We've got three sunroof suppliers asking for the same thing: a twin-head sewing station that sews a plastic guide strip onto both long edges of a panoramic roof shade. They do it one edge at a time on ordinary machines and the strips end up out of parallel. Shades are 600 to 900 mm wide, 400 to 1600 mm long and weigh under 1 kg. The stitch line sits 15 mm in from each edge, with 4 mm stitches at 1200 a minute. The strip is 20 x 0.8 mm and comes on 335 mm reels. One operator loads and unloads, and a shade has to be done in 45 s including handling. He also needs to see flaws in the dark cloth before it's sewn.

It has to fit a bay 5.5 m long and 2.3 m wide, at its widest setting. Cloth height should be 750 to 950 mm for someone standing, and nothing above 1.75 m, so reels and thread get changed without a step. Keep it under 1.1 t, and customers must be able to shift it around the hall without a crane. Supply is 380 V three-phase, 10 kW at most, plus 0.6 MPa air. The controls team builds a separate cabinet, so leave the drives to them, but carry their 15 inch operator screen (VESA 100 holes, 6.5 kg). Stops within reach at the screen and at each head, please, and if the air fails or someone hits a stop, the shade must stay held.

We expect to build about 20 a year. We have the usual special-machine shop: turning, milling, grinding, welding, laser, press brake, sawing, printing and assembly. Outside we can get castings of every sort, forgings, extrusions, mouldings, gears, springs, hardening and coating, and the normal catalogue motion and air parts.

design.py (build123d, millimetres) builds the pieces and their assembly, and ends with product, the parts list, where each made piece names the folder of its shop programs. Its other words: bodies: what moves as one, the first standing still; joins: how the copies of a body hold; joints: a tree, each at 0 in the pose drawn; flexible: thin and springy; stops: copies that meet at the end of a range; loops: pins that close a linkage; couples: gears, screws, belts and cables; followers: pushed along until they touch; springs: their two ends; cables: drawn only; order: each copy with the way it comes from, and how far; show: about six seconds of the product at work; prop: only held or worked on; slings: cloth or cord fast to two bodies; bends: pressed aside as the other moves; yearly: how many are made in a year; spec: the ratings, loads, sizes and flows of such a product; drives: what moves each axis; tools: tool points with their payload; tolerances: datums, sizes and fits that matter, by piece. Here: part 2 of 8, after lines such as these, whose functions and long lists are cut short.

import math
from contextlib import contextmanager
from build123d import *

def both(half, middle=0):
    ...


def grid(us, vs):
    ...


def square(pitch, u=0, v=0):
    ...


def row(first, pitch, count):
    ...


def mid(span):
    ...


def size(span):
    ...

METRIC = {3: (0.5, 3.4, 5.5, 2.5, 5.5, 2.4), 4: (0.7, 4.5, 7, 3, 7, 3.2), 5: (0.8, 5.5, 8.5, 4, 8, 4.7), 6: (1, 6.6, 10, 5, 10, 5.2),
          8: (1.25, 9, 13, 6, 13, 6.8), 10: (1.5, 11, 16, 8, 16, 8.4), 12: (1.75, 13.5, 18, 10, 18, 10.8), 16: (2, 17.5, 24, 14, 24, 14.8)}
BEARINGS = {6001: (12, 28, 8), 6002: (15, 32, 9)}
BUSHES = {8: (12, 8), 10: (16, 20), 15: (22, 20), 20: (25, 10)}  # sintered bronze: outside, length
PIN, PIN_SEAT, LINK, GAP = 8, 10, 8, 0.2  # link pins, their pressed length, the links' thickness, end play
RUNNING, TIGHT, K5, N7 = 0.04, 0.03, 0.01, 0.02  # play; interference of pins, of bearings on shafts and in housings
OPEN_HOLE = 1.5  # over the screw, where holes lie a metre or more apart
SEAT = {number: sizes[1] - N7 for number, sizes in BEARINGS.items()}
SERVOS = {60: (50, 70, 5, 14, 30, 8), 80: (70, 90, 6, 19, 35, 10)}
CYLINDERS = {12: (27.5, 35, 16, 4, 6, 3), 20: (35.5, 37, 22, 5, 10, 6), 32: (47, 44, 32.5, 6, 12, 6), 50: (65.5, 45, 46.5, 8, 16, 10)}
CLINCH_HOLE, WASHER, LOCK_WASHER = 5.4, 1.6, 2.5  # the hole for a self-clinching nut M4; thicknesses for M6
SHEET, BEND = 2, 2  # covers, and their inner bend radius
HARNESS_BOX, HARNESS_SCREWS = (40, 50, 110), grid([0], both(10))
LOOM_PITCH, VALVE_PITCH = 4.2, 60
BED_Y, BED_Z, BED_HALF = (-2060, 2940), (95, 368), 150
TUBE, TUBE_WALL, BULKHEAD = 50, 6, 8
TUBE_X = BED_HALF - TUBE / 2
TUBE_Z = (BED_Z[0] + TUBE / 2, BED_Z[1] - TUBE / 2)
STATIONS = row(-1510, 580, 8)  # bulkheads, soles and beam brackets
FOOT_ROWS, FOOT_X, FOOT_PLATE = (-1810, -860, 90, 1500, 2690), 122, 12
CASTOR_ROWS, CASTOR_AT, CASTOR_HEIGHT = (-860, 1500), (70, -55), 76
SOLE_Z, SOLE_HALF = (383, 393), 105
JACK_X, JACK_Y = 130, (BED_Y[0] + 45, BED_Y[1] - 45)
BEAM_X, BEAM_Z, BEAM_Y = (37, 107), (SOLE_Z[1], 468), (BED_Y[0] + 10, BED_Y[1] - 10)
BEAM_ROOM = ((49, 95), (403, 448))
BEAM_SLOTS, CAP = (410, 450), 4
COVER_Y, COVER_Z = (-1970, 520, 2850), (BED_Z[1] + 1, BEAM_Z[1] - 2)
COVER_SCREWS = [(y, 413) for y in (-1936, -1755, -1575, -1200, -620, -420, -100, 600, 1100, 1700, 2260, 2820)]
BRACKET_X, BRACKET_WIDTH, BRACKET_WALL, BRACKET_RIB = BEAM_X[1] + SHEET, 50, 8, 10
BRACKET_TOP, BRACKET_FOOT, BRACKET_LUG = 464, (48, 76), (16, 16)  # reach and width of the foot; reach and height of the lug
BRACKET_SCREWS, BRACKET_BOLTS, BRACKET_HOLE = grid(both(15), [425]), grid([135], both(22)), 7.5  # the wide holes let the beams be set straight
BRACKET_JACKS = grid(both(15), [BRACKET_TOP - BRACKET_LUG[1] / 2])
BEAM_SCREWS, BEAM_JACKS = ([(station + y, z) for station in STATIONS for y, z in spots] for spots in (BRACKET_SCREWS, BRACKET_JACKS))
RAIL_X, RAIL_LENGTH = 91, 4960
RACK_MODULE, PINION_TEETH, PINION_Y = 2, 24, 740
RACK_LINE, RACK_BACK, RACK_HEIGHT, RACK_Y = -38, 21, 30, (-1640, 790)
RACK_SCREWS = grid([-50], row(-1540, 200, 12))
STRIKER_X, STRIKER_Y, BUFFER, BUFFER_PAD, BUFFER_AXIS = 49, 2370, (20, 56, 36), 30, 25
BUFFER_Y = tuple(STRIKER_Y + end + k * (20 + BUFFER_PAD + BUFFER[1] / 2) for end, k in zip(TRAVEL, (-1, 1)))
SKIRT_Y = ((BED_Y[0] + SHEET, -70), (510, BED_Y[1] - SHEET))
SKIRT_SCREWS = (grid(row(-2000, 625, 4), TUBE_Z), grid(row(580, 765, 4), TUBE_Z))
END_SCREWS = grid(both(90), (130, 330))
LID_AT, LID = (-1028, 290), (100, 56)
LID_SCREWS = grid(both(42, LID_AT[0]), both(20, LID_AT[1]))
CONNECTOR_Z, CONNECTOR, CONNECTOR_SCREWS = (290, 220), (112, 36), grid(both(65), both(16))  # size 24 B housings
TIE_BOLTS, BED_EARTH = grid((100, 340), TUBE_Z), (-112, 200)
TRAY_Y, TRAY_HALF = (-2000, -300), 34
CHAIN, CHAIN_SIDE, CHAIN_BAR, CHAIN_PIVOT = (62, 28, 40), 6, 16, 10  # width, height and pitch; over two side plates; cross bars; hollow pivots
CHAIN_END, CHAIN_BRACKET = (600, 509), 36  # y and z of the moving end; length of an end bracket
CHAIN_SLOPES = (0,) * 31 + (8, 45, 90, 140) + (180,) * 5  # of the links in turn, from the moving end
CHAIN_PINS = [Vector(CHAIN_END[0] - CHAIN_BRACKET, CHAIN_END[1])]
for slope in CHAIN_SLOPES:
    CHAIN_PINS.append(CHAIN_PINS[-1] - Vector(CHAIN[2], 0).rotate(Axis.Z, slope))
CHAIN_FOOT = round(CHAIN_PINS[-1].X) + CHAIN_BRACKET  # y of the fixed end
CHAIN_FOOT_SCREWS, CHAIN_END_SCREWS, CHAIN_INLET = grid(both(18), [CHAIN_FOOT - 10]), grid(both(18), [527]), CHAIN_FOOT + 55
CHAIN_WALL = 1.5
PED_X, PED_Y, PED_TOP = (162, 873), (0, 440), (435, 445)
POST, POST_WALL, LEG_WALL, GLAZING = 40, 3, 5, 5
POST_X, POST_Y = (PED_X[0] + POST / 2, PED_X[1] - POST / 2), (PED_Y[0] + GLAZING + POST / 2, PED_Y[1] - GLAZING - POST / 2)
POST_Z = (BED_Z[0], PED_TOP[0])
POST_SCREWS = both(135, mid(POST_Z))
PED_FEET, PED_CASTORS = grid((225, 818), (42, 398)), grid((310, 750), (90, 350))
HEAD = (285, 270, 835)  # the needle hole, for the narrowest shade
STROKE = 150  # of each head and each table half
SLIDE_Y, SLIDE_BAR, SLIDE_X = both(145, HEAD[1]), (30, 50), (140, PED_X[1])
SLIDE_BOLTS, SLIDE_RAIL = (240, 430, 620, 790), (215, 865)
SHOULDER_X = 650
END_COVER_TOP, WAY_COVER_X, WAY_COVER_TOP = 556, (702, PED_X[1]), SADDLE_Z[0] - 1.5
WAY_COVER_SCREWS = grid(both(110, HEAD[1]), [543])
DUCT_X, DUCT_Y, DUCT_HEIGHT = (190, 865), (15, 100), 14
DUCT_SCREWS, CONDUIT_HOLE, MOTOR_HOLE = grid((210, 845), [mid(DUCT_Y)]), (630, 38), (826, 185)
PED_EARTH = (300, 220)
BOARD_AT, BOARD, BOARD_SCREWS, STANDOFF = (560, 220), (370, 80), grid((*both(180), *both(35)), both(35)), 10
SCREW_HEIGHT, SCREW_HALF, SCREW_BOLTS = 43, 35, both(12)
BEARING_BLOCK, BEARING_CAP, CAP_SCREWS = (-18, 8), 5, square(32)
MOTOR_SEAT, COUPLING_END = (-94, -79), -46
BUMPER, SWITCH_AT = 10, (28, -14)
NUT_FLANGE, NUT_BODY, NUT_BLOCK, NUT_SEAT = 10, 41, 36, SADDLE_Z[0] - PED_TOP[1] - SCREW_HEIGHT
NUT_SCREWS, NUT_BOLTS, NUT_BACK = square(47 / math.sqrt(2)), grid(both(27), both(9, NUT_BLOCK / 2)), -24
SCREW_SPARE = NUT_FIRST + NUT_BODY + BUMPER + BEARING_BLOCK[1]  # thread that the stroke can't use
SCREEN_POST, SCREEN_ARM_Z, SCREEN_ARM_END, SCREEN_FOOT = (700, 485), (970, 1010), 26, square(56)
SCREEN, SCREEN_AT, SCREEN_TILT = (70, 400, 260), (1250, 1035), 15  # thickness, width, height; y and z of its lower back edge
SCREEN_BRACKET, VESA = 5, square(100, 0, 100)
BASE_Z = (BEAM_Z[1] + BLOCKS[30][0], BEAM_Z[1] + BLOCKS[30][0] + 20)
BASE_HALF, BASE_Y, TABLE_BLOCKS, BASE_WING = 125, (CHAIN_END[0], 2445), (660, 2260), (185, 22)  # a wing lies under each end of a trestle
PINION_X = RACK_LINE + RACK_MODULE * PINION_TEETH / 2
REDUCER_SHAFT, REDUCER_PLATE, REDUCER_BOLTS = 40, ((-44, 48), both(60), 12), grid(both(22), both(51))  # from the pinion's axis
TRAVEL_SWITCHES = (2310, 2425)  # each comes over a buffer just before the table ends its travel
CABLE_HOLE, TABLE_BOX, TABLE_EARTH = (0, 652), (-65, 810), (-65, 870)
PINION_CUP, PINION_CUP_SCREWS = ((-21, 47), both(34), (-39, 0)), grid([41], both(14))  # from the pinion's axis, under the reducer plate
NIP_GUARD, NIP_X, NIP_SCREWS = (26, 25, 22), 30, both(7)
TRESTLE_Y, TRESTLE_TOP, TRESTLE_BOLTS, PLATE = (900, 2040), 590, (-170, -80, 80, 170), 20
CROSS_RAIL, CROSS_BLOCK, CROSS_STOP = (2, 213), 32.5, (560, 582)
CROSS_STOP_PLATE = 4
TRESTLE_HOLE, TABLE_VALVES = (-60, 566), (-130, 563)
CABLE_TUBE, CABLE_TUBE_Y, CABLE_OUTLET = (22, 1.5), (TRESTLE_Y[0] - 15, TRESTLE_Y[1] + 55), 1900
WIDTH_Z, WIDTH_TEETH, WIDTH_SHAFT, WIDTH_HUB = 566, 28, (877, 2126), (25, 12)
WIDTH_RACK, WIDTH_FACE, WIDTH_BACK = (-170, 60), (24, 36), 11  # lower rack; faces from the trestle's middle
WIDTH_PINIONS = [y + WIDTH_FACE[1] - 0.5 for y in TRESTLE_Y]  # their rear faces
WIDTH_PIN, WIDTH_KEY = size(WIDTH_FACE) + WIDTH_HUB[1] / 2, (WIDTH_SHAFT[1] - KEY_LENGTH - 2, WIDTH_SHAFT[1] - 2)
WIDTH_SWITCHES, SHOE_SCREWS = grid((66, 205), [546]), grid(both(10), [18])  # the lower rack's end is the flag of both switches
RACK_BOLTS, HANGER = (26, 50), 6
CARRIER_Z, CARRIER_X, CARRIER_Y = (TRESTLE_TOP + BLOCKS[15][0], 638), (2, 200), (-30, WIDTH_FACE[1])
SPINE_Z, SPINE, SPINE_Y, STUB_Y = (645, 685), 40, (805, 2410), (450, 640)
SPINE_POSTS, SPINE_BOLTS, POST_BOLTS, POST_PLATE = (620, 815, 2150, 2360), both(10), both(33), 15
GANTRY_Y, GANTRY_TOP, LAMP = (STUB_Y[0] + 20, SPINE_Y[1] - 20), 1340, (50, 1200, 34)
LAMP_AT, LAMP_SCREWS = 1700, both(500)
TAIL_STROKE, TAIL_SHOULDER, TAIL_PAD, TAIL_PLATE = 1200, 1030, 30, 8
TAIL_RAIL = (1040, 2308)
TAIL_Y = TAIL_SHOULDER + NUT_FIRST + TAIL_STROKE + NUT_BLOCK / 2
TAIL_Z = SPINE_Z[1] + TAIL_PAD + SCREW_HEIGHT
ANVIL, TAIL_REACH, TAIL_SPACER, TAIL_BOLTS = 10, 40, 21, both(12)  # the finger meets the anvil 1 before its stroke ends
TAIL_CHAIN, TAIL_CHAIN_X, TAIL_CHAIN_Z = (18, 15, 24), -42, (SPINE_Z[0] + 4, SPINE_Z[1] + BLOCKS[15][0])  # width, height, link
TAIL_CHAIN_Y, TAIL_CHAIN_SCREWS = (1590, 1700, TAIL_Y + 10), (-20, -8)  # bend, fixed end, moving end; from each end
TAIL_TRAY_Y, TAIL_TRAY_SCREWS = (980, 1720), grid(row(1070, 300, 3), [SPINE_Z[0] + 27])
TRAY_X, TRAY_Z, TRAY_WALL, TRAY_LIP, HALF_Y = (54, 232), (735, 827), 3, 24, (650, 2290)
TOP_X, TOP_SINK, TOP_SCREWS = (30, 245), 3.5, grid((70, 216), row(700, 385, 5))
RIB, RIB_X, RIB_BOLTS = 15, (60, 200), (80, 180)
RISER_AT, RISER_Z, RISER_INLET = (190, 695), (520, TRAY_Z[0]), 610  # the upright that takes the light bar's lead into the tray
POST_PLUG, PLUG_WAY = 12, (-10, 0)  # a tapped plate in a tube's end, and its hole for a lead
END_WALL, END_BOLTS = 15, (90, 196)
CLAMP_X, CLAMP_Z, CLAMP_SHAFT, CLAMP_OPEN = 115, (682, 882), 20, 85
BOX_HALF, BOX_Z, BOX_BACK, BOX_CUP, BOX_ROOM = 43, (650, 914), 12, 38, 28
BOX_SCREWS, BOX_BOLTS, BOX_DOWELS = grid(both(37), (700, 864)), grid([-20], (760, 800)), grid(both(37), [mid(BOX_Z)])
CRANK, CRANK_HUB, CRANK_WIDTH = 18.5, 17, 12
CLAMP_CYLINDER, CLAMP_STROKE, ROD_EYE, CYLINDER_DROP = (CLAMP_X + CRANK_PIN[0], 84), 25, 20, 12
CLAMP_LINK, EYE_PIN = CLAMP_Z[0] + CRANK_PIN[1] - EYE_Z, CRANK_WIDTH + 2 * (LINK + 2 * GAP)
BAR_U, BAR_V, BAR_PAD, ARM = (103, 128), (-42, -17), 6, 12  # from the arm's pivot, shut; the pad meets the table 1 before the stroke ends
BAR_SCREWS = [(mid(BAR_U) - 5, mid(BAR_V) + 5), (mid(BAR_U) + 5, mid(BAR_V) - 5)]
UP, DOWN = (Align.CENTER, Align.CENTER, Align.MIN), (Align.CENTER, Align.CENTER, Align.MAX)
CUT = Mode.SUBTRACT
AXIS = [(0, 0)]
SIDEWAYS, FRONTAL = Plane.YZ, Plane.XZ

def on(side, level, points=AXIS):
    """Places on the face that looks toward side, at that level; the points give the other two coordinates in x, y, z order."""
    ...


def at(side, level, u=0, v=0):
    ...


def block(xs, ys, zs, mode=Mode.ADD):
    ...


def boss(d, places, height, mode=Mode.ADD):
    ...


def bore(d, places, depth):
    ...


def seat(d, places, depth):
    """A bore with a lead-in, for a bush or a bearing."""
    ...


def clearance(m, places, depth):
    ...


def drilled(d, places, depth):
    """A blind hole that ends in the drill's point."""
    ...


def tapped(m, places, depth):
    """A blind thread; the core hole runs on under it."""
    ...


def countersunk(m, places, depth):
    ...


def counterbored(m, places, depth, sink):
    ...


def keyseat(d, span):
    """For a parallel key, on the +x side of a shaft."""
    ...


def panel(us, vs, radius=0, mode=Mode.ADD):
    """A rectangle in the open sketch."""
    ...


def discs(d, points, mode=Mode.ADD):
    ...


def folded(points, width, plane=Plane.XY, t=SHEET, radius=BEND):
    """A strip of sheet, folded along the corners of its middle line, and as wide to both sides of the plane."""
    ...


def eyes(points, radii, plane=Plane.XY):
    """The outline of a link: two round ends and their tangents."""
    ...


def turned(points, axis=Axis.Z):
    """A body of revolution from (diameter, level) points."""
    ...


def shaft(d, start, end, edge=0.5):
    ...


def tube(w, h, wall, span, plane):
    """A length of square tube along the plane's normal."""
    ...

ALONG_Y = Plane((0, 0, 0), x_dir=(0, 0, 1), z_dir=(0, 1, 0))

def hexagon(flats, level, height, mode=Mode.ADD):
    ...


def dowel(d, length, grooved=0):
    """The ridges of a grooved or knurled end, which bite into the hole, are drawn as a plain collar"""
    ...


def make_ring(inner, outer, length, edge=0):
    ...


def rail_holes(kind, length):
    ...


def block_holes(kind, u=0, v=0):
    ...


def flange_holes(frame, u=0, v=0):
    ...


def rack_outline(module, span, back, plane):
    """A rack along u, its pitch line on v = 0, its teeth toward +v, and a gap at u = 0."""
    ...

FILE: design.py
def make_end_plate():
    with BuildPart() as piece:
        with BuildSketch(FRONTAL):
            panel(both(BED_HALF), BED_Z, 4)
            panel(both(65), (160, 300), 20, CUT)
            discs(5, END_SCREWS, CUT)
            discs(12, grid(both(TUBE_X), TUBE_Z), CUT)  # vents
        extrude(amount=BULKHEAD / 2, both=True)
    return piece.part


def make_sole():
    """All soles are milled to one plane once the bed is welded."""
    with BuildPart() as piece:
        with BuildSketch():
            panel(both(SOLE_HALF), both(30), 3)
            discs(5, AXIS, CUT)
        extrude(amount=size(SOLE_Z))
    return piece.part


def make_end_sole():
    with BuildPart() as piece:
        with BuildSketch():
            panel(both(BED_HALF + 5), both(42), 3)
            discs(METRIC[10][1], grid(both(JACK_X), [0]), CUT)
        extrude(amount=size(SOLE_Z))
    return piece.part


def make_foot_plate():
    with BuildPart() as piece:
        with BuildSketch():
            panel(both(BED_HALF - 4), (-95, 35), 6)
            discs(16, grid(both(FOOT_X), [0]), CUT)
            discs(12, grid(both(CASTOR_AT[0]), [CASTOR_AT[1]]), CUT)
        extrude(amount=FOOT_PLATE)
    return piece.part


def make_levelling_foot():
    with BuildPart() as piece:
        turned([(0, 0), (80, 0), (80, 7), (66, 13), (26, 20), (16, 24), (16, 118), (0, 118)])
        hexagon(22, 26, 10)
        hexagon(24, BED_Z[0] - FOOT_PLATE, -8)
    return piece.part


def make_castor():
    """Lifted off the floor once the machine is levelled; its swivel and wheel are drawn as one"""
    with BuildPart() as piece:
        turned([(0, -16), (46, -16), (46, -6), (22, -6), (22, 0), (12, 0), (12, 14), (0, 14)])
        boss(50, [at("+X", -12, -12, 25 - CASTOR_HEIGHT)], 24)
        for xs in ((-16, -12), (12, 16)):
            block(xs, (-22, 8), (18 - CASTOR_HEIGHT, -14))
    return piece.part


def beam(with_rack):
    """Aluminium extrusion that carries a rail."""
    with BuildPart() as piece:
        with BuildSketch(FRONTAL.offset(-BEAM_Y[1])):
            panel(BEAM_X, BEAM_Z, 2)
            panel(*BEAM_ROOM, 3, CUT)
            for z in BEAM_SLOTS:
                panel(both(5, BEAM_X[0]), both(3, z), mode=CUT)
        extrude(amount=size(BEAM_Y))
        tapped(8, on("+Z", BEAM_Z[1], [(RAIL_X, mid(BED_Y) + y) for y in rail_holes(30, RAIL_LENGTH)]), 13)
        bore(6, on("+X", BEAM_X[1], BEAM_SCREWS), BEAM_X[1] - BEAM_ROOM[0][1])
        bore(4, on("+X", BEAM_X[1], COVER_SCREWS), BEAM_X[1] - BEAM_ROOM[0][1])
        tapped(6, on("+Z", BEAM_Z[1], [(-x, y) for x, y in RACK_SCREWS] if with_rack else [(STRIKER_X, y + k) for y in BUFFER_Y for k in both(9)]), 14)
        if with_rack:
            mirror(about=Plane.YZ, mode=Mode.REPLACE)
    return piece.part


def make_right_beam():
    return beam(False)


def make_rack_beam():
    return beam(True)


def make_beam_cap():
    """The ribs that grip the profile are left out"""
    with BuildPart() as piece:
        with BuildSketch(FRONTAL):
            panel(BEAM_X, BEAM_Z, 4)
        extrude(amount=CAP)
        with BuildSketch(FRONTAL):
            panel(*BEAM_ROOM, 3)
            panel(both(19, mid(BEAM_ROOM[0])), both(19, mid(BEAM_ROOM[1])), 3, CUT)
        extrude(amount=-15)
    return piece.part


def beam_cover(ys):
    with BuildPart() as piece:
        with BuildSketch(SIDEWAYS):
            panel((ys[0] + 0.5, ys[1] - 0.5), COVER_Z, 2)
            discs(4 + OPEN_HOLE, [p for p in COVER_SCREWS if ys[0] < p[0] < ys[1]], CUT)
            discs(6 + OPEN_HOLE, [p for p in BEAM_SCREWS if ys[0] < p[0] < ys[1]], CUT)
        extrude(amount=SHEET / 2, both=True)
    return piece.part


def make_near_beam_cover():
    return beam_cover(COVER_Y[:2])


def make_far_beam_cover():
    return beam_cover(COVER_Y[1:])


def make_beam_bracket():
    """An angle with a wide foot and a middle rib holds the beam from the side; two jack screws in its top lug set the beam upright."""
    (reach, width), (lug, depth), height, wall = BRACKET_FOOT, BRACKET_LUG, BRACKET_TOP - BED_Z[1], BRACKET_WALL
    with BuildPart() as piece:
        with BuildSketch(FRONTAL) as side:
            Polygon((0, 0), (reach, 0), (reach, wall), (wall, wall), (wall, height - depth), (lug, height - depth), (lug, height), (0, height), align=None)
            fillet(side.vertices().filter_by(lambda v: v.X == wall), 6.5)
        extrude(amount=BRACKET_WIDTH / 2, both=True)
        block((0, reach), both(width / 2), (0, wall))
        with BuildSketch(FRONTAL) as rib:
            Polygon((0, wall), (reach, wall), (lug, height - depth), (lug, height), (0, height), align=None)
            fillet(rib.vertices().filter_by(lambda v: v.Y == height - depth), 20)
        extrude(amount=BRACKET_RIB / 2, both=True)
        bore(BRACKET_HOLE, on("+X", wall, [(y, z - BED_Z[1]) for y, z in BRACKET_SCREWS]) + on("+Z", wall, [(x - BRACKET_X, y) for x, y in BRACKET_BOLTS]), wall)
        bore(6, on("+X", lug, [(y, z - BED_Z[1]) for y, z in BRACKET_JACKS]), lug)
    return piece.part


def make_travel_rack():
    with BuildPart() as piece:
        extrude(rack_outline(RACK_MODULE, (PINION_Y - RACK_Y[1], PINION_Y - RACK_Y[0]), RACK_BACK, Plane((0, 0, 0), x_dir=(0, -1, 0))), RACK_HEIGHT)
        counterbored(6, on("+Z", RACK_HEIGHT, [(x - RACK_LINE, y - PINION_Y) for x, y in RACK_SCREWS]), RACK_HEIGHT, 7)
    return piece.part


def make_buffer_pad():
    with BuildPart() as piece:
        turned([(0, -8), (6, -8), (6, 0), (20, 0), (20, BUFFER_PAD), (0, BUFFER_PAD)])
    return piece.part


def make_buffer():
    """End stop of the table, and the flag of its limit switch."""
    with BuildPart() as piece:
        Box(*BUFFER, align=UP)
        counterbored(6, on("+Z", BUFFER[2], grid([0], both(9))), BUFFER[2], 7)
        tapped(6, on("+Y", BUFFER[1] / 2, [(0, BUFFER_AXIS)]), 10)
    return piece.part


def skirt(k):
    with BuildPart() as piece:
        with BuildSketch(SIDEWAYS):
            panel(SKIRT_Y[k], BED_Z, 2)
            discs(5 + OPEN_HOLE, SKIRT_SCREWS[k], CUT)
            if k == 0:
                panel(both(35, LID_AT[0]), both(20, LID_AT[1]), 4, CUT)
                discs(CLINCH_HOLE, LID_SCREWS, CUT)
        extrude(amount=SHEET / 2, both=True)
    return piece.part


def make_near_skirt():
    return skirt(0)


def make_far_skirt():
    return skirt(1)


def connector_screws():
    return [(LID_AT[0] + y, level + z) for level in CONNECTOR_Z for y, z in CONNECTOR_SCREWS]


def make_connector_skirt():
    with BuildPart() as piece:
        with BuildSketch(SIDEWAYS):
            panel(SKIRT_Y[0], BED_Z, 2)
            discs(5 + OPEN_HOLE, SKIRT_SCREWS[0], CUT)
            for z in CONNECTOR_Z:
                panel(both(CONNECTOR[0] / 2, LID_AT[0]), both(CONNECTOR[1] / 2, z), 3, CUT)
            discs(CLINCH_HOLE, connector_screws(), CUT)
        extrude(amount=SHEET / 2, both=True)
    return piece.part


def make_end_skirt():
    with BuildPart() as piece:
        with BuildSketch(FRONTAL):
            panel(both(BED_HALF + SHEET), BED_Z, 2)
            discs(METRIC[5][1], END_SCREWS, CUT)
            for x in both(BED_HALF - 18):
                panel(both(12, x), both(6, BED_Z[1] - 18), 2, CUT)
        extrude(amount=SHEET / 2, both=True)
    return piece.part


def make_skirt_lid():
    with BuildPart() as piece:
        with BuildSketch(SIDEWAYS):
            panel(both(LID[0] / 2, LID_AT[0]), both(LID[1] / 2, LID_AT[1]), 3)
            discs(METRIC[4][1], LID_SCREWS, CUT)
        extrude(amount=SHEET / 2, both=True)
    return piece.part


def make_base_connector():
    """The leads from the control cabinet plug into two of these, six modules each."""
    with BuildPart() as piece:
        with BuildSketch(SIDEWAYS):
            panel(both(70), both(22), 3)
            discs(METRIC[4][1], CONNECTOR_SCREWS, CUT)
        extrude(amount=-SHEET)
        with BuildSketch(SIDEWAYS.offset(-30)):
            panel(both(CONNECTOR[0] / 2 - 1), both(CONNECTOR[1] / 2 - 1), 4)
        extrude(amount=50)
    return piece.part


def make_chain_tray():
    x = TRAY_HALF - SHEET / 2
    with BuildPart() as piece:
        add(folded([(-x, 30), (-x, SHEET / 2), (x, SHEET / 2), (x, 30)], size(TRAY_Y), FRONTAL.offset(-mid(TRAY_Y))))
        bore(5 + OPEN_HOLE, on("+Z", SHEET, grid([0], STATIONS[:3])), SHEET)
        bore(CLINCH_HOLE, on("+Z", SHEET, CHAIN_FOOT_SCREWS), SHEET)
        bore(40, on("+Z", SHEET, [(0, CHAIN_INLET)]), SHEET)
    return piece.part


def chain_links(sizes, ys, zs):
    """Two side bands with cross bars; the slits that let it bend are left out"""
    width, height, link = sizes
    r = size(zs) / 2
    centre = (ys[0] + r, mid(zs))
    for x in (-width / 2, width / 2 - CHAIN_WALL):
        with BuildSketch(SIDEWAYS.offset(x)) as band:
            discs(2 * r, [centre])
            discs(2 * (r - height), [centre], CUT)
            panel((centre[0], centre[0] + r), zs, mode=CUT)
            panel((centre[0], ys[1] - 20), (zs[0], zs[0] + height))
            panel((centre[0], ys[2] - 20), (zs[1] - height, zs[1]))
        extrude(band.sketch, CHAIN_WALL)
    runs = ((ys[2], zs[1] - height / 2), (ys[1], zs[0] + height / 2))
    bars = [Pos(0, y, z) for end, level in runs for y in row(centre[0] + 10, link, int((end - centre[0] - 45) // link) + 1) for z in both(height / 2 - 1.5, level)]
    bars += [Pos(0, *centre) * Rot(a, 0, 0) * Pos(0, 0, r - 2.5) for a in row(30, 40, 4)]
    with Locations(*bars):
        Box(width - 2, 14, CHAIN_WALL)


def make_drag_chain():
    """Each link has two cranked side plates, which overlap those of the next at a pivot, and two ribbed cross bars; all are drawn as one"""
    (width, height, pitch), t = CHAIN, CHAIN_WALL
    (first, last), (end, level), floor = (CHAIN_PINS[0], CHAIN_PINS[-1]), CHAIN_END, SOLE_Z[1] + SHEET
    inside, crank = width / 2 - CHAIN_SIDE, (height / 2 + 2, pitch - height / 2 - 2)
    with BuildPart() as one:
        for x, eye, shank in ((width / 2 - t, 0, (0, crank[1])), (inside, pitch, (crank[0], pitch))):
            with BuildSketch(SIDEWAYS.offset(x)):
                discs(height - 1, [(eye, 0)])
                panel(shank, both(height / 2))
                if not eye:
                    discs(CHAIN_PIVOT, AXIS, CUT)
            extrude(amount=t)
        with BuildSketch(SIDEWAYS.offset(inside + t)):
            discs(CHAIN_PIVOT + 2 * t, AXIS)
            discs(CHAIN_PIVOT, AXIS, CUT)
        extrude(amount=CHAIN_SIDE - 2 * t)
        block((inside, width / 2), (crank[1] - t, crank[1]), both(height / 2))
        mirror(about=Plane.YZ)
        for z, rib in zip(both((height - t) / 2), both(height / 2 - t)):
            block(both(width / 2), crank, both(t / 2, z))
            block(both(inside - 1), both(CHAIN_BAR / 2, pitch / 2), both(t / 2, z))
            block(both(inside), both(t / 2, pitch / 2), both(t, rib))
    with BuildPart() as piece:
        with Locations(*[Pos(0, pin.X, pin.Y) * Rot(180 + slope, 0, 0) for pin, slope in zip(CHAIN_PINS, CHAIN_SLOPES)]):
            add(one.part)
        for inner, outer in zip(both(inside + t / 2), both(inside + 1.5 * t)):
            block(both(t / 2, inner), (first.X - 8, end), both(height / 2 - 2, level))
            block(both(t / 2, outer), (last.X - 8, CHAIN_FOOT), (floor, last.Y + height / 2 - 2))
        block(both(width / 2), (CHAIN_FOOT - 20, CHAIN_FOOT), (floor, floor + 5))
        clearance(4, on("+Z", floor + 5, CHAIN_FOOT_SCREWS), 5)
        block(both(width / 2), (end - 4, end), (BASE_Z[0] + 2, BASE_Z[1]))
        clearance(4, on("+Y", end, CHAIN_END_SCREWS), 4)
    return piece.part


# ---- Pedestals
def screw_stations(stroke):
    """Middles of the motor seat and the two bearing blocks."""
    return mid(MOTOR_SEAT), mid(BEARING_BLOCK), stroke + SCREW_SPARE - mid(BEARING_BLOCK)


def make_pedestal_base():
    with BuildPart() as piece:
        with BuildSketch():
            panel(PED_X, PED_Y, 2)
            discs(16, PED_FEET, CUT)
            discs(12, PED_CASTORS, CUT)
            discs(5, [PED_EARTH], CUT)
            discs(3, [(BOARD_AT[0] + x, BOARD_AT[1] + y) for x, y in BOARD_SCREWS], CUT)
        extrude(amount=FOOT_PLATE / 2, both=True)
    return piece.part


def pedestal_top(with_ear):
    with BuildPart() as piece:
        with BuildSketch():
            panel(PED_X, PED_Y, 2)
            if with_ear:
                panel(both(70, SCREEN_POST[0]), (PED_Y[1] - 20, SCREEN_POST[1] + 42), 6)
                discs(8, [(SCREEN_POST[0] + x, SCREEN_POST[1] + y) for x, y in SCREEN_FOOT], CUT)
                discs(22, [SCREEN_POST], CUT)
            discs(METRIC[8][1], grid(SLIDE_BOLTS, SLIDE_Y), CUT)
            discs(METRIC[6][1], grid([SHOULDER_X - z for z in screw_stations(STROKE)], [HEAD[1] + k for k in SCREW_BOLTS]), CUT)
            discs(5, DUCT_SCREWS, CUT)
            discs(30, [CONDUIT_HOLE, MOTOR_HOLE], CUT)
        extrude(amount=size(PED_TOP) / 2, both=True)
    return piece.part


def make_right_pedestal_top():
    return pedestal_top(True)


def make_left_pedestal_top():
    return pedestal_top(False)


def make_pedestal_post():
    with BuildPart() as piece:
        tube(POST, POST, LEG_WALL, both(size(POST_Z) / 2), Plane.XY)
        levels = grid([0], [z - mid(POST_Z) for z in POST_SCREWS])
        bore(5, on("+X", POST / 2, levels) + on("-Y", -POST / 2, levels), LEG_WALL)
    return piece.part


def make_tie_plate():
    """Bolts the pedestal to the bed."""
    with BuildPart() as piece:
        with BuildSketch(SIDEWAYS):
            panel((PED_Y[0] + GLAZING, PED_Y[1] - GLAZING), BED_Z, 2)
            panel((70, 370), (160, 305), 20, CUT)
            discs(METRIC[6][1], TIE_BOLTS, CUT)
        extrude(amount=(PED_X[0] - BED_HALF) / 2, both=True)
    return piece.part


def make_green_panel():
    with BuildPart() as piece:
        with BuildSketch(FRONTAL):
            panel(both(size(PED_X) / 2 - 0.5), both(size(POST_Z) / 2 - 0.5, mid(POST_Z)), 2)
            discs(6.5, grid(both(size(POST_X) / 2), POST_SCREWS), CUT)
        extrude(amount=GLAZING / 2, both=True)
    return piece.part


def make_pedestal_cover():
    ys = (SLIDE_Y[0] - SLIDE_BAR[0] / 2 - 4, PED_Y[1] - 6)
    with BuildPart() as piece:
        with BuildSketch(SIDEWAYS):
            panel(PED_Y, (BED_Z[0] - FOOT_PLATE, PED_TOP[1]), 2)
            panel(ys, (PED_TOP[0], END_COVER_TOP), 4)
            discs(METRIC[5][1], grid(POST_Y, POST_SCREWS) + grid(SLIDE_Y, [PED_TOP[1] + SLIDE_BAR[1] / 2]), CUT)
            discs(METRIC[4][1], WAY_COVER_SCREWS, CUT)
        extrude(amount=SHEET / 2, both=True)
    return piece.part


def make_slide_bar():
    width, height = SLIDE_BAR
    with BuildPart() as piece:
        block(SLIDE_X, both(width / 2), (0, height))
        tapped(5, on("+Z", height, [(mid(SLIDE_RAIL) + x, 0) for x in rail_holes(20, size(SLIDE_RAIL))]), 13)
        tapped(8, on("-Z", 0, grid(SLIDE_BOLTS, [0])), 17)
        tapped(5, on("+X", SLIDE_X[1], [(0, height / 2)]), 10)
    return piece.part


def make_duct_cover():
    ys, top = (DUCT_Y[0] + SHEET / 2, DUCT_Y[1] - SHEET / 2), DUCT_HEIGHT - SHEET / 2
    with BuildPart() as piece:
        add(folded([(ys[0], 0), (ys[0], top), (ys[1], top), (ys[1], 0)], size(DUCT_X), SIDEWAYS.offset(mid(DUCT_X))))
        clearance(5, on("+Z", DUCT_HEIGHT, DUCT_SCREWS), SHEET)
        bore(26, on("+Z", DUCT_HEIGHT, [CONDUIT_HOLE]), SHEET)
    return piece.part


def make_duct_spacer():
    return make_ring(5.3, 10, DUCT_HEIGHT - SHEET)


def make_way_cover():
    """Stands on the slide bars and covers the rails and the servo; the saddle runs out over it."""
    (x0, x1), half, top = WAY_COVER_X, (size(SLIDE_Y) + SLIDE_BAR[0] - SHEET) / 2, WAY_COVER_TOP - SHEET / 2
    foot, end, zone = PED_TOP[1] + SLIDE_BAR[1], x1 - SHEET / 2, SHEET + BEND
    with BuildPart() as piece:
        add(folded([(-half, foot), (-half, top), (half, top), (half, foot)], x1 - zone - x0, SIDEWAYS.offset(mid((x0, x1 - zone)))))
        add(folded([(x0, top), (end, top), (end, END_COVER_TOP)], 2 * (half - zone) + SHEET, FRONTAL))
        bore(CLINCH_HOLE, on("+X", x1, [(y - HEAD[1], z) for y, z in WAY_COVER_SCREWS]), SHEET)
    return piece.part


def make_io_board():
    """24 V inputs and valve outputs of one side."""
    with BuildPart() as piece:
        with BuildSketch():
            Rectangle(*BOARD)
            discs(3.2, BOARD_SCREWS, CUT)
        extrude(amount=1.6)
    return piece.part


def make_standoff():
    with BuildPart() as piece:
        hexagon(5.5, 0, STANDOFF)
        boss(3, on("-Z", 0), 6)
        bore(3, on("+Z", STANDOFF), 6)
    return piece.part


# ---- Ball screw axes
def make_ball_screw(stroke):
    """20 mm ball screw; its thread is drawn plain"""
    end = stroke + SCREW_SPARE
    with BuildPart() as piece:
        turned([(0, -60), (12, -60), (12, -40), (15, -40), (15, BEARING_BLOCK[0]), (15 + K5, BEARING_BLOCK[0]), (15 + K5, 0), (20, 0), (20, end),
                (15 + K5, end), (15 + K5, end + 12), (14, end + 13), (0, end + 13)])
    return piece.part


def make_ball_nut():
    with BuildPart() as piece:
        turned([(20.2, -NUT_FLANGE), (58, -NUT_FLANGE), (58, 0), (35.98, 0), (35.98, NUT_BODY), (20.2, NUT_BODY)])
        block(both(30), both(22), (-NUT_FLANGE, NUT_BODY), Mode.INTERSECT)
        clearance(6, on("+Z", 0, NUT_SCREWS), NUT_FLANGE)
    return piece.part


def make_lock_nut():
    with BuildPart() as piece:
        turned([(15, 0), (22, 0), (22, 8), (15, 8)])
    return piece.part


def make_bearing_block():
    with BuildPart() as piece:
        block(both(SCREW_HALF), (-SCREW_HEIGHT, 25), BEARING_BLOCK)
        seat(SEAT[6002], on("-Z", BEARING_BLOCK[0]), -BEARING_BLOCK[0])
        bore(25, on("+Z", BEARING_BLOCK[1]), BEARING_BLOCK[1])
        tapped(4, on("-Z", BEARING_BLOCK[0], CAP_SCREWS), 9)
        bore(8, on("-Z", BEARING_BLOCK[0], grid(both(SWITCH_AT[0]), [SWITCH_AT[1]])), size(BEARING_BLOCK))
        tapped(6, on("-Y", -SCREW_HEIGHT, grid(SCREW_BOLTS, [mid(BEARING_BLOCK)])), 16)
    return piece.part


def make_bearing_cap():
    with BuildPart() as piece:
        with BuildSketch():
            panel(both(22), both(22), 5)
            discs(26, AXIS, CUT)
            discs(METRIC[4][1], CAP_SCREWS, CUT)
        extrude(amount=BEARING_CAP)
    return piece.part


def make_motor_seat():
    with BuildPart() as piece:
        block(both(SCREW_HALF), (-SCREW_HEIGHT, 32), MOTOR_SEAT)
        bore(SERVOS[60][0], on("-Z", MOTOR_SEAT[0]), size(MOTOR_SEAT))
        bore(5, on("-Z", MOTOR_SEAT[0], flange_holes(60)), size(MOTOR_SEAT))
        tapped(6, on("-Y", -SCREW_HEIGHT, grid(SCREW_BOLTS, [mid(MOTOR_SEAT)])), 15)
    return piece.part


def make_nut_block():
    with BuildPart() as piece:
        block(both(SCREW_HALF), (NUT_BACK, NUT_SEAT), (0, NUT_BLOCK))
        bore(36, on("-Z", 0), NUT_BLOCK)
        tapped(6, on("-Z", 0, NUT_SCREWS), 12)
        tapped(6, on("+Y", NUT_SEAT, NUT_BOLTS), 12)
        tapped(5, on("-Y", NUT_BACK, grid(both(NUT_BOLTS[-1][0]), [NUT_BLOCK / 2])), 11)
    return piece.part


def make_bumper():
    return make_ring(24, 35, BUMPER)


# ---- Screen
def make_screen_foot():
    with BuildPart() as piece:
        with BuildSketch():
            panel(both(40), both(40), 6)
            discs(METRIC[8][1], SCREEN_FOOT, CUT)
            discs(22, AXIS, CUT)
        extrude(amount=8)
    return piece.part


def make_screen_post():
    with BuildPart() as piece:
        tube(POST, POST, POST_WALL, (0, SCREEN_ARM_Z[0] - PED_TOP[1] - 8), Plane.XY)
    return piece.part


def make_screen_arm():
    reach = SCREEN_AT[0] - SCREEN_POST[1]
    with BuildPart() as piece:
        tube(POST, POST, POST_WALL, (-SCREEN_ARM_END, reach + 75), ALONG_Y)
        bore(22, on("-Z", -POST / 2), POST_WALL)
    return piece.part


def make_screen_bracket():
    """Its origin is the lower back edge of the screen."""
    t, lean = SCREEN_BRACKET, math.radians(SCREEN_TILT)
    knee = (-t / 2, -t / 2 * math.tan(lean / 2))
    with BuildPart() as piece:
        add(folded([(-t / 2, SCREEN_ARM_Z[0] - SCREEN_AT[1]), knee, (knee[0] - 170 * math.sin(lean), knee[1] + 170 * math.cos(lean))], 130, FRONTAL, t, t))
        clearance(4, [Rot(0, -SCREEN_TILT, 0) * p for p in on("+X", 0, VESA)], t)
    return piece.part


def make_screen():
    thick, width, height = SCREEN
    with BuildPart() as piece:
        with BuildSketch(SIDEWAYS):
            panel(both(width / 2), (6, height), 14)
        extrude(amount=thick)
        block((thick - 3, thick), (20 - width / 2, 124), both(114, height / 2 + 3), CUT)  # 15 inch glass, 304 x 228
        for z, d in ((50, 22), (100, 22), (150, 22), (210, 38)):
            boss(d, on("+X", thick, [(162, z)]), 14)
        bore(4, on("-X", 0, VESA), 9)  # VESA 100
    return piece.part


def make_screen_corner():
    with BuildPart() as piece:
        with BuildSketch(SIDEWAYS):
            discs(34, AXIS)
            discs(28, AXIS, CUT)
            panel((0, 20), (0, 20), mode=Mode.INTERSECT)
            panel((-12, 0), (14, 17))
            panel((14, 17), (-12, 0))
        extrude(amount=SCREEN[0] / 2, both=True)
    return piece.part


# ---- Table base
def make_table_base():
    with BuildPart() as piece:
        with BuildSketch():
            panel(both(BASE_HALF), BASE_Y, 10)
            for y in TRESTLE_Y:
                panel(both(BASE_WING[0]), both(BASE_WING[1], y), 10)
            for ys in ((960, 1450), (1490, 1980)):
                panel(both(BASE_HALF - 55), ys, 30, CUT)
            panel(both(41.5, PINION_X), both(41.5, PINION_Y), 4, CUT)
            discs(METRIC[8][1], [(PINION_X + x, PINION_Y + y) for x, y in REDUCER_BOLTS], CUT)
            discs(METRIC[8][1], [p for x, y in grid(both(RAIL_X), TABLE_BLOCKS) for p in block_holes(30, x, y)], CUT)
            discs(METRIC[6][1], grid(TRESTLE_BOLTS, TRESTLE_Y) + grid(POST_BOLTS, SPINE_POSTS) + grid([STRIKER_X], both(10, STRIKER_Y)), CUT)
            discs(8, grid([STRIKER_X], TRAVEL_SWITCHES), CUT)
            discs(40, [CABLE_HOLE], CUT)
            discs(5, [TABLE_EARTH], CUT)
            discs(METRIC[4][1], [(TABLE_BOX[0] + x, TABLE_BOX[1] + y) for x, y in HARNESS_SCREWS], CUT)
        extrude(amount=size(BASE_Z))
        tapped(4, on("-Y", BASE_Y[0], [(x, z - BASE_Z[0]) for x, z in CHAIN_END_SCREWS]), 10)
    return piece.part


def make_reducer_plate():
    """Hangs under the base and carries the travel gearmotor, whose shaft then runs right through the pinion."""
    xs, ys, thickness = REDUCER_PLATE
    with BuildPart() as piece:
        with BuildSketch():
            panel(xs, ys, 6)
            discs(SERVOS[80][0], AXIS, CUT)
            discs(6, flange_holes(80), CUT)
            discs(8, REDUCER_BOLTS, CUT)
            discs(5, PINION_CUP_SCREWS, CUT)
        extrude(amount=-thickness)
    return piece.part


def make_pinion_guard():
    """Encloses the travel pinion, but for where it meets the rack."""
    depth = size(PINION_CUP[2])
    with BuildPart() as piece:
        block(*PINION_CUP)
        bore(RACK_MODULE * (PINION_TEETH + 4), on("+Z", 0), depth - 5)
        clearance(5, on("+Z", 0, PINION_CUP_SCREWS), depth)
    return piece.part

def make_nip_guard():
    """Fills the gap between the two width racks beside their pinion."""
    with BuildPart() as piece:
        block(both(NIP_GUARD[0] / 2), (0, NIP_GUARD[1]), both(NIP_GUARD[2] / 2))
        tapped(4, on("-Y", 0, grid(NIP_SCREWS, [0])), 12)
    return piece.part


def make_rack_shoe():
    """Lies behind a width rack at the pinion and keeps the teeth in mesh; its origin is on the shaft's axis, in the trestle's face."""
    back, face = WIDTH_TEETH / 2 + WIDTH_BACK + RUNNING, WIDTH_FACE[0] - PLATE / 2 - 1.5
    with BuildPart() as piece:
        with BuildSketch(SIDEWAYS):
            Polygon((0, 13.5), (face, 13.5), (face, back), (face + 12, back), (face + 12, 32), (8, 32), (8, 27.5), (0, 27.5), align=None)
        extrude(amount=15, both=True)
        bore(4, on("-Y", 0, SHOE_SCREWS), face)
    return piece.part


def make_cable_tube():
    """Takes the leads past the racks; those for the valves and switches leave by its cross hole."""
    d, wall = CABLE_TUBE
    with BuildPart() as piece:
        with BuildSketch(ALONG_Y.offset(CABLE_TUBE_Y[0])):
            Circle(d / 2)
            Circle(d / 2 - wall, mode=CUT)
        extrude(amount=size(CABLE_TUBE_Y))
        bore(14, on("+X", d / 2, [(CABLE_OUTLET, 0)]), d)
    return piece.part


def make_conduit_bush():
    """Pushed onto the tube's end, which lies on z = 0; its lip keeps the leads off the sawn edge."""
    d, wall = CABLE_TUBE
    with BuildPart() as piece:
        turned([(d - RUNNING, -4), (d + 3, -4), (d + 3, 2), (d - 1, 2), (d - 2 * wall - 0.5, 1), (d - 2 * wall - 0.5, 0), (d - RUNNING, 0)])
    return piece.part


def make_striker():
    with BuildPart() as piece:
        Box(20, 40, 25, align=DOWN)
        tapped(6, on("+Z", 0, grid([0], both(10))), 12)
    return piece.part


def make_trestle():
    with BuildPart() as piece:
        with BuildSketch(FRONTAL):
            panel(both(CROSS_RAIL[1]), (BASE_Z[1], TRESTLE_TOP))
        extrude(amount=PLATE / 2, both=True)
        seat(SEAT[6002], on("-Y", -PLATE / 2, [(0, WIDTH_Z)]), BEARINGS[6002][2])
        bore(25, on("-Y", -PLATE / 2, [(0, WIDTH_Z)]), PLATE)
        tapped(4, on("+Z", TRESTLE_TOP, [(k * (mid(CROSS_RAIL) + x), 0) for k in (-1, 1) for x in rail_holes(15, size(CROSS_RAIL))]), 8)
        tapped(6, on("-Z", BASE_Z[1], grid(TRESTLE_BOLTS, [0])), 12)
        drilled(4, on("+Z", TRESTLE_TOP), 6)
        tapped(4, on("+X", CROSS_RAIL[1], grid([0], CROSS_STOP)) + on("-X", -CROSS_RAIL[1], grid([0], CROSS_STOP)), 9)
        bore(CABLE_TUBE[0] + 0.2, on("-Y", -PLATE / 2, [TRESTLE_HOLE]), PLATE)
        bore(8, on("-Y", -PLATE / 2, WIDTH_SWITCHES), PLATE)
        clearance(4, on("-Y", -PLATE / 2, [(x, WIDTH_Z + k * z) for x, z in SHOE_SCREWS for k in (-1, 1)]), PLATE)
        clearance(4, on("-Y", -PLATE / 2, [(x + k, WIDTH_Z) for x in both(NIP_X) for k in NIP_SCREWS]), PLATE)
        tapped(4, on("-Y", -PLATE / 2, grid(both(VALVE_PITCH / 2, TABLE_VALVES[0]), [TABLE_VALVES[1]])), 10)
    return piece.part


def make_cross_stop():
    with BuildPart() as piece:
        with BuildSketch(SIDEWAYS):
            panel(both(PLATE / 2), (CROSS_STOP[0] - 8, TRESTLE_TOP + 25), 2)
        extrude(amount=CROSS_STOP_PLATE)
        countersunk(4, on("+X", CROSS_STOP_PLATE, grid([0], CROSS_STOP)), CROSS_STOP_PLATE)
    return piece.part


def make_stop_pin():
    return dowel(4, 30, 6)


def make_width_shaft():
    with BuildPart() as piece:
        shaft(15, *WIDTH_SHAFT)
        bore(5, on("+X", 15 / 2, [(0, y - WIDTH_PIN) for y in WIDTH_PINIONS]), 15)
        keyseat(15, WIDTH_KEY)
    return piece.part


def make_width_rack():
    with BuildPart() as piece:
        extrude(rack_outline(1, WIDTH_RACK, WIDTH_BACK, Plane.XY), size(WIDTH_FACE) / 2, both=True)
        bore(4, on("+Z", size(WIDTH_FACE) / 2, grid(RACK_BOLTS, [-6.5])), size(WIDTH_FACE))
    return piece.part


def hanger(z, shim):
    """Carries a rack at that height from the edge of a carrier."""
    with BuildPart() as piece:
        block((18, 58), (0, HANGER), (z - 6, CARRIER_Z[1] - 2))
        if shim:
            block((18, 58), (-shim, 0), (z - 6, z + 6))
        clearance(4, on("+Y", HANGER, grid(RACK_BOLTS, [z])), HANGER + shim)
        clearance(5, on("+Y", HANGER, grid(RACK_BOLTS, [mid(CARRIER_Z)])), HANGER)
    return piece.part


def make_low_hanger():
    return hanger(WIDTH_Z - WIDTH_TEETH / 2 - 6.5, 0)


def make_high_hanger():
    return hanger(WIDTH_Z + WIDTH_TEETH / 2 + 6.5, 1)


def make_spine_post():
    """One of the four also carries the width gearmotor."""
    with BuildPart() as piece:
        with BuildSketch(FRONTAL):
            Polygon((-42, BASE_Z[1]), (42, BASE_Z[1]), (42, 602), (20, SPINE_Z[0]), (-20, SPINE_Z[0]), (-42, 602), align=None)
        extrude(amount=POST_PLATE / 2, both=True)
        bore(SERVOS[60][0], on("+Y", POST_PLATE / 2, [(0, WIDTH_Z)]), POST_PLATE)
        bore(5, on("+Y", POST_PLATE / 2, flange_holes(60, 0, WIDTH_Z)), POST_PLATE)
        tapped(6, on("-Z", BASE_Z[1], grid(POST_BOLTS, [0])), 12)
        tapped(6, on("+Z", SPINE_Z[0], grid(SPINE_BOLTS, [0])), 12)
    return piece.part


def make_spine():
    with BuildPart() as piece:
        block(both(SPINE / 2), SPINE_Y, (0, SPINE))
        stations = [TAIL_SHOULDER + z for z in screw_stations(TAIL_STROKE)]
        clearance(6, on("+Z", SPINE, grid(SPINE_BOLTS, SPINE_POSTS[1::2]) + grid(SCREW_BOLTS, stations)), SPINE)
        clearance(8, on("+Z", SPINE, [(0, GANTRY_Y[1])]), SPINE)
        tapped(4, on("+Z", SPINE, [(0, mid(TAIL_RAIL) + y) for y in rail_holes(15, size(TAIL_RAIL))]), 8)
        tapped(4, on("-X", -SPINE / 2, [(y, z - SPINE_Z[0]) for y, z in TAIL_TRAY_SCREWS]), 9)
    return piece.part


def slotted_profile(plane, span):
    """40 x 40 aluminium profile with four slots and a core hole for M8."""
    with BuildSketch(plane.offset(span[0])) as section:
        RectangleRounded(SPINE, SPINE, 3)
        with PolarLocations(SPINE / 2, 4):
            Rectangle(10, 8, mode=CUT)
        with PolarLocations(SPINE / 2 - 8, 4):
            Rectangle(7, 14, mode=CUT)
        Circle(6.8 / 2, mode=CUT)
    extrude(section.sketch, size(span))


def make_gantry_stub():
    with BuildPart() as piece:
        tube(SPINE, SPINE, POST_WALL, STUB_Y, ALONG_Y)
        clearance(6, on("+Z", SPINE / 2, grid(SPINE_BOLTS, SPINE_POSTS[:1])), SPINE)
        bore(11, on("+Z", SPINE / 2, grid(SPINE_BOLTS, SPINE_POSTS[:1])), POST_WALL)  # the heads pass the near wall
        clearance(8, on("+Z", SPINE / 2, [(0, GANTRY_Y[0])]), SPINE)
        bore(14, on("-Z", -SPINE / 2, [(0, GANTRY_Y[0])]), POST_WALL)
    return piece.part


def make_tube_plug():
    """The ribs that grip the tube are left out"""
    with BuildPart() as piece:
        with BuildSketch():
            RectangleRounded(POST, POST, 1.5 * POST_WALL)
        extrude(amount=3)
        with BuildSketch():
            RectangleRounded(POST - 2 * POST_WALL, POST - 2 * POST_WALL, POST_WALL / 2)
            Rectangle(POST - 10, POST - 10, mode=CUT)
        extrude(amount=-12)
    return piece.part


def make_gantry_post():
    with BuildPart() as piece:
        tube(SPINE, SPINE, POST_WALL, (0, GANTRY_TOP - SPINE - SPINE_Z[1]), Plane.XY)
    return piece.part


def make_post_plug():
    """Welded into the end of a square tube, flush with it."""
    side = SPINE - 2 * POST_WALL - GAP
    with BuildPart() as piece:
        with BuildSketch():
            RectangleRounded(side, side, POST_WALL)
            discs(8, AXIS, CUT)
            discs(5.5, [PLUG_WAY], CUT)
        extrude(amount=-POST_PLUG)
    return piece.part


def make_tray_riser():
    with BuildPart() as piece:
        tube(SPINE, SPINE, POST_WALL, RISER_Z, Plane.XY)
        bore(12, on("+Y", SPINE / 2, [(0, RISER_INLET)]), POST_WALL)
    return piece.part


def make_gantry_beam():
    with BuildPart() as piece:
        tube(SPINE, SPINE, POST_WALL, (GANTRY_Y[0] - SPINE / 2, GANTRY_Y[1] + SPINE / 2), ALONG_Y)
        clearance(8, on("+Z", SPINE / 2, grid([0], GANTRY_Y)), SPINE)
        bore(5 + OPEN_HOLE, on("+Z", SPINE / 2, [(0, LAMP_AT + y) for y in LAMP_SCREWS]), SPINE)
        bore(14, on("+Z", SPINE / 2, grid([0], (*GANTRY_Y, *[LAMP_AT + y for y in LAMP_SCREWS]))), POST_WALL)  # the heads pass the upper wall
    return piece.part


def make_gantry_lamp():
    with BuildPart() as piece:
        with BuildSketch(FRONTAL):
            panel(both(LAMP[0] / 2), (-LAMP[2], 0), 12)
        extrude(amount=LAMP[1] / 2, both=True)
        bore(5, on("+Z", 0, grid([0], LAMP_SCREWS)), 12)
    return piece.part


# ---- Length clamp
def make_screw_pad():
    with BuildPart() as piece:
        Box(SPINE, 15, TAIL_PAD, align=UP)
        clearance(6, on("+Z", TAIL_PAD, grid(SCREW_BOLTS, [0])), TAIL_PAD)
    return piece.part


def tail_chain_screws(end):
    return [(TAIL_CHAIN_X, end + y) for y in TAIL_CHAIN_SCREWS]


def make_tail_chain():
    """Carries the hoses and the switch lead of the tail clamp."""
    (_, fixed, moving), (low, high), half = TAIL_CHAIN_Y, TAIL_CHAIN_Z, TAIL_CHAIN[0] / 2
    with BuildPart() as piece:
        chain_links(TAIL_CHAIN, TAIL_CHAIN_Y, TAIL_CHAIN_Z)
        for end, zs in ((fixed, (SPINE_Z[0] + SHEET, low + 1)), (moving, (high - 3, high))):
            block(both(half), (end - 26, end), zs)
            clearance(4, on("+Z", zs[1], [(0, end + y) for y in TAIL_CHAIN_SCREWS]), size(zs))
    return piece.part


def make_tail_tray():
    wall, lip, floor = -SPINE / 2 - SHEET / 2, TAIL_CHAIN_X - TAIL_CHAIN[0] / 2 - 0.7 - SHEET / 2, SPINE_Z[0] + SHEET / 2
    with BuildPart() as piece:
        add(folded([(lip, floor + 14), (lip, floor), (wall, floor), (wall, floor + 34)], size(TAIL_TRAY_Y), FRONTAL.offset(-mid(TAIL_TRAY_Y))))
        clearance(4, on("+X", -SPINE / 2, TAIL_TRAY_SCREWS), SHEET)
        bore(CLINCH_HOLE, on("-Z", SPINE_Z[0], tail_chain_screws(TAIL_CHAIN_Y[1])), SHEET)
    return piece.part


def make_tail_plate():
    with BuildPart() as piece:
        with BuildSketch():
            panel((TAIL_CHAIN_X - TAIL_CHAIN[0] / 2, SCREW_HALF), both(20), 3)
            discs(4, tail_chain_screws(TAIL_CHAIN_Y[2] - TAIL_Y), CUT)
            discs(METRIC[6][1], [(x, y - NUT_BLOCK / 2) for x, y in NUT_BOLTS], CUT)
        extrude(amount=TAIL_PLATE)
        countersunk(4, on("+Z", TAIL_PLATE, block_holes(15)), TAIL_PLATE)
    return piece.part


def make_tail_post():
    height = HEAD[2] - ANVIL - TAIL_Z + NUT_BACK
    with BuildPart() as piece:
        with BuildSketch(FRONTAL) as section:
            panel(both(SCREW_HALF), (0, 10))
            panel(both(19), (0, height))
            fillet(section.vertices().filter_by(lambda v: abs(v.X) == 19 and v.Y == 10), 3.2)
        extrude(amount=PLATE / 2, both=True)
        clearance(5, on("+Z", 10, grid(both(NUT_BOLTS[-1][0]), [0])), 10)
        tapped(5, on("+Z", height, grid(TAIL_BOLTS, [0])), 12)
    return piece.part


def make_tail_anvil():
    with BuildPart() as piece:
        with BuildSketch():
            panel(both(25), (-TAIL_REACH - 22, 12), 5)
            discs(METRIC[5][1], grid(TAIL_BOLTS, [0]), CUT)
        extrude(amount=ANVIL)
    return piece.part


def make_tail_fence():
    """The shade's tail lies against it."""
    with BuildPart() as piece:
        Box(44, PLATE, TAIL_SPACER, align=UP)
        clearance(5, on("+Z", TAIL_SPACER, grid(TAIL_BOLTS, [0])), TAIL_SPACER)
    return piece.part


def cylinder_holes(kind, u, v):
    """The seat of a compact cylinder, in the open sketch."""
    discs(CYLINDERS[kind][4] + 2, [(u, v)], CUT)
    discs(METRIC[CYLINDERS[kind][3]][1], square(CYLINDERS[kind][2], u, v), CUT)


def make_tail_bridge():
    with BuildPart() as piece:
        with BuildSketch():
            panel(both(22), (-TAIL_REACH - 20, 10), 4)
            discs(METRIC[5][1], grid(TAIL_BOLTS, [0]), CUT)
            cylinder_holes(20, 0, -TAIL_REACH)
        extrude(amount=4)
    return piece.part


def make_tail_finger():
    with BuildPart() as piece:
        turned([(0, -9), (6, -9), (6, 0), (14, 0), (14, 10), (0, 10)])
    return piece.part


# ---- Table halves
def carrier(with_cylinder):
    with BuildPart() as piece:
        with BuildSketch():
            panel(CARRIER_X, CARRIER_Y, 3)
            if with_cylinder:
                panel(both(38, CLAMP_CYLINDER[0]), (0, CLAMP_CYLINDER[1] + 38), 8)
                panel(both(11, CLAMP_CYLINDER[0]), both(27, CLAMP_CYLINDER[1]), 4, CUT)  # the rod eye and its links dip in here
                discs(METRIC[8][1], square(CYLINDERS[50][2], *CLAMP_CYLINDER), CUT)
            discs(METRIC[4][1], block_holes(15, CROSS_BLOCK), CUT)
            discs(METRIC[6][1], grid(RIB_BOLTS, [-21]), CUT)
        extrude(amount=size(CARRIER_Z) / 2, both=True)
        tapped(5, on("+Y", CARRIER_Y[1], grid(RACK_BOLTS, [0])), 12)
    return piece.part


def make_front_carrier():
    return carrier(True)


def make_rear_carrier():
    return carrier(False)


def make_rib():
    with BuildPart() as piece:
        with BuildSketch(FRONTAL):
            panel(RIB_X, (CARRIER_Z[1], TRAY_Z[0]))
        extrude(amount=RIB / 2, both=True)
        seat(BUSHES[CLAMP_SHAFT][0], on("+Y", RIB / 2, [(CLAMP_X, CLAMP_Z[0])]) + on("-Y", -RIB / 2, [(CLAMP_X, CLAMP_Z[0])]), RIB)
        tapped(6, on("-Z", CARRIER_Z[1], grid(RIB_BOLTS, [0])) + on("+Z", TRAY_Z[0], grid((RIB_BOLTS[0] + 10, RIB_BOLTS[1]), [0])), 12)
    return piece.part


def make_light_tray():
    t = TRAY_WALL
    xs, zs = (TRAY_X[0] + t / 2, TRAY_X[1] - t / 2), (TRAY_Z[0] + t / 2, TRAY_Z[1] - t / 2)
    with BuildPart() as piece:
        add(folded([(xs[0] + TRAY_LIP, zs[1]), (xs[0], zs[1]), (xs[0], zs[0]), (xs[1], zs[0]), (xs[1], zs[1]), (xs[1] - TRAY_LIP, zs[1])], size(HALF_Y), FRONTAL.offset(-mid(HALF_Y)), t, 4))
        floor = grid((RIB_BOLTS[0] + 10, RIB_BOLTS[1]), [y - 21 for y in TRESTLE_Y]) + grid(END_BOLTS, (HALF_Y[0] + END_WALL / 2, HALF_Y[1] - END_WALL / 2))
        clearance(6, on("-Z", TRAY_Z[0], floor), t)
        clearance(8, on("-Z", TRAY_Z[0], [RISER_AT]), t)
        bore(5.5, on("-Z", TRAY_Z[0], [(RISER_AT[0] + PLUG_WAY[0], RISER_AT[1])]), t)
        bore(CLINCH_HOLE, on("+Z", TRAY_Z[1], TOP_SCREWS), t)
    return piece.part


def make_tray_end():
    t = TRAY_WALL
    with BuildPart() as piece:
        with BuildSketch(FRONTAL):
            panel((TRAY_X[0] + t + 0.5, TRAY_X[1] - t - 0.5), (TRAY_Z[0] + t, TRAY_Z[1] - t - 0.5), 5)
            discs(6, [(CLAMP_X + k * x, z) for x, z in BOX_BOLTS for k in (-1, 1)], CUT)
        extrude(amount=END_WALL / 2, both=True)
        tapped(6, on("-Z", TRAY_Z[0] + t, grid(END_BOLTS, [0])), 11)
    return piece.part


def make_light_bar():
    with BuildPart() as piece:
        Box(20, 1000, 10, align=UP)
    return piece.part


def make_diffuser():
    with BuildPart() as piece:
        with BuildSketch():
            panel(both(size(TOP_X) / 2), both(size(HALF_Y) / 2 - 0.5), 3)
        extrude(amount=HEAD[2] - TRAY_Z[1])
        screws = on("+Z", HEAD[2] - TRAY_Z[1], [(x - mid(TOP_X), y - mid(HALF_Y)) for x, y in TOP_SCREWS])
        bore(5.5, screws, HEAD[2] - TRAY_Z[1])  # room for the sheet to grow
        bore(14, screws, TOP_SINK)
    return piece.part


def make_box_back():
    """Transmission box of the cloth clamp; y = 0 lies on the tray's end."""
    with BuildPart() as piece:
        with BuildSketch(FRONTAL):
            panel(both(BOX_HALF), BOX_Z, 22)
            discs(5, BOX_SCREWS, CUT)
            discs(4, BOX_DOWELS, CUT)
        extrude(amount=BOX_BACK)
        seat(BUSHES[CLAMP_SHAFT][0], on("-Y", -BOX_BACK, grid([0], CLAMP_Z)), BOX_BACK)
        countersunk(6, on("-Y", -BOX_BACK, [(k * x, z) for x, z in BOX_BOLTS for k in (-1, 1)]), BOX_BACK)
    return piece.part


def make_box_cup():
    with BuildPart() as piece:
        with BuildSketch(FRONTAL):
            panel(both(BOX_HALF), BOX_Z, 22)
            discs(METRIC[5][1], BOX_SCREWS, CUT)
        extrude(amount=BOX_CUP)
        with BuildSketch(FRONTAL):
            panel(both(31), (BOX_Z[0] + 6, BOX_Z[1] - 6), 16)
        extrude(amount=BOX_ROOM, mode=CUT)
        seat(BUSHES[CLAMP_SHAFT][0], on("-Y", -BOX_CUP, grid([0], CLAMP_Z)), BOX_CUP - BOX_ROOM)
        drilled(4, on("+Y", 0, BOX_DOWELS), 9)
    return piece.part


def make_clamp_shaft():
    half = size(HALF_Y) / 2 + BOX_BACK
    with BuildPart() as piece:
        shaft(CLAMP_SHAFT, *both(half + BOX_CUP))
        lever = TRESTLE_Y[0] + CLAMP_CYLINDER[1] - mid(HALF_Y)
        bore(6, on("+Y", CLAMP_SHAFT / 2, grid([0], (*both(half + GAP + CRANK_WIDTH / 2), lever))), CLAMP_SHAFT)
    return piece.part


def make_arm_shaft():
    """z = 0 lies on the tray's end; both cross holes run along y."""
    with BuildPart() as piece:
        shaft(CLAMP_SHAFT, -ARM - 1, BOX_BACK + BOX_CUP)
        bore(6, on("+Y", CLAMP_SHAFT / 2, grid([0], (-1 - ARM / 2, BOX_BACK + GAP + CRANK_WIDTH / 2))), CLAMP_SHAFT)
    return piece.part


def make_clamp_crank():
    with BuildPart() as piece:
        extrude(eyes([(0, 0), (CRANK, 0)], (CRANK_HUB, 8)), CRANK_WIDTH / 2, both=True)
        bore(CLAMP_SHAFT, on("+Z", CRANK_WIDTH / 2), CRANK_WIDTH)
        bore(PIN, on("+Z", CRANK_WIDTH / 2, [(CRANK, 0)]), CRANK_WIDTH)
        bore(6, on("+Y", 25), 50)
    return piece.part


def make_cross_pin(d=6, length=32):
    with BuildPart() as piece:
        turned([(0.6 * d, -length / 2), (d, -length / 2), (d, length / 2), (0.6 * d, length / 2)])
    return piece.part


def link(length, inside=7.5):
    """Two eyes and a shank, which may be relieved on one side to pass a shaft."""
    with BuildPart() as piece:
        with BuildSketch():
            discs(15, grid((0, length), [0]))
            panel((0, length), (-7.5, inside))
        extrude(amount=LINK / 2, both=True)
        bore(PIN, on("+Z", LINK / 2, grid((0, length), [0])), LINK)
    return piece.part


def make_box_link():
    return link(size(CLAMP_Z), 2.5)


def make_cylinder_link():
    return link(CLAMP_LINK, 2.5)


def make_rod_eye():
    with BuildPart() as piece:
        turned([(0, -15), (10, -15), (10, 0), (12, 0), (12, 8), (0, 8)])
        boss(17, [at("-Y", CRANK_WIDTH / 2, 0, ROD_EYE)], CRANK_WIDTH)
        block(both(5), both(CRANK_WIDTH / 2), (7, ROD_EYE))
        bore(PIN, [at("+Y", CRANK_WIDTH / 2, 0, ROD_EYE)], CRANK_WIDTH)
    return piece.part


def make_eye_pin():
    """Runs through both links, and the rod eye or crank between them; a stop nut holds it."""
    w = EYE_PIN / 2
    with BuildPart() as piece:
        turned([(0, -w - 10), (4.6, -w - 10), (6, -w - 9.3), (6, -w - 2), (4.6, -w - 2), (4.6, -w), (PIN - RUNNING, -w), (PIN - RUNNING, w), (12, w), (12, w + 2), (0, w + 2)])
    return piece.part


def make_clamp_arm():
    """Its cross hole is square to the crank on the same shaft."""
    with BuildPart() as piece:
        extrude(eyes([(0, 0), (mid(BAR_U), mid(BAR_V))], (CRANK_HUB, 15)), ARM / 2, both=True)
        bore(CLAMP_SHAFT, on("+Z", ARM / 2), ARM)
        clearance(5, on("+Z", ARM / 2, BAR_SCREWS), ARM)
        bore(6, [Rot(0, 0, -CLAMP_OPEN / 2) * at("+Y", 25)], 50)
    return piece.part
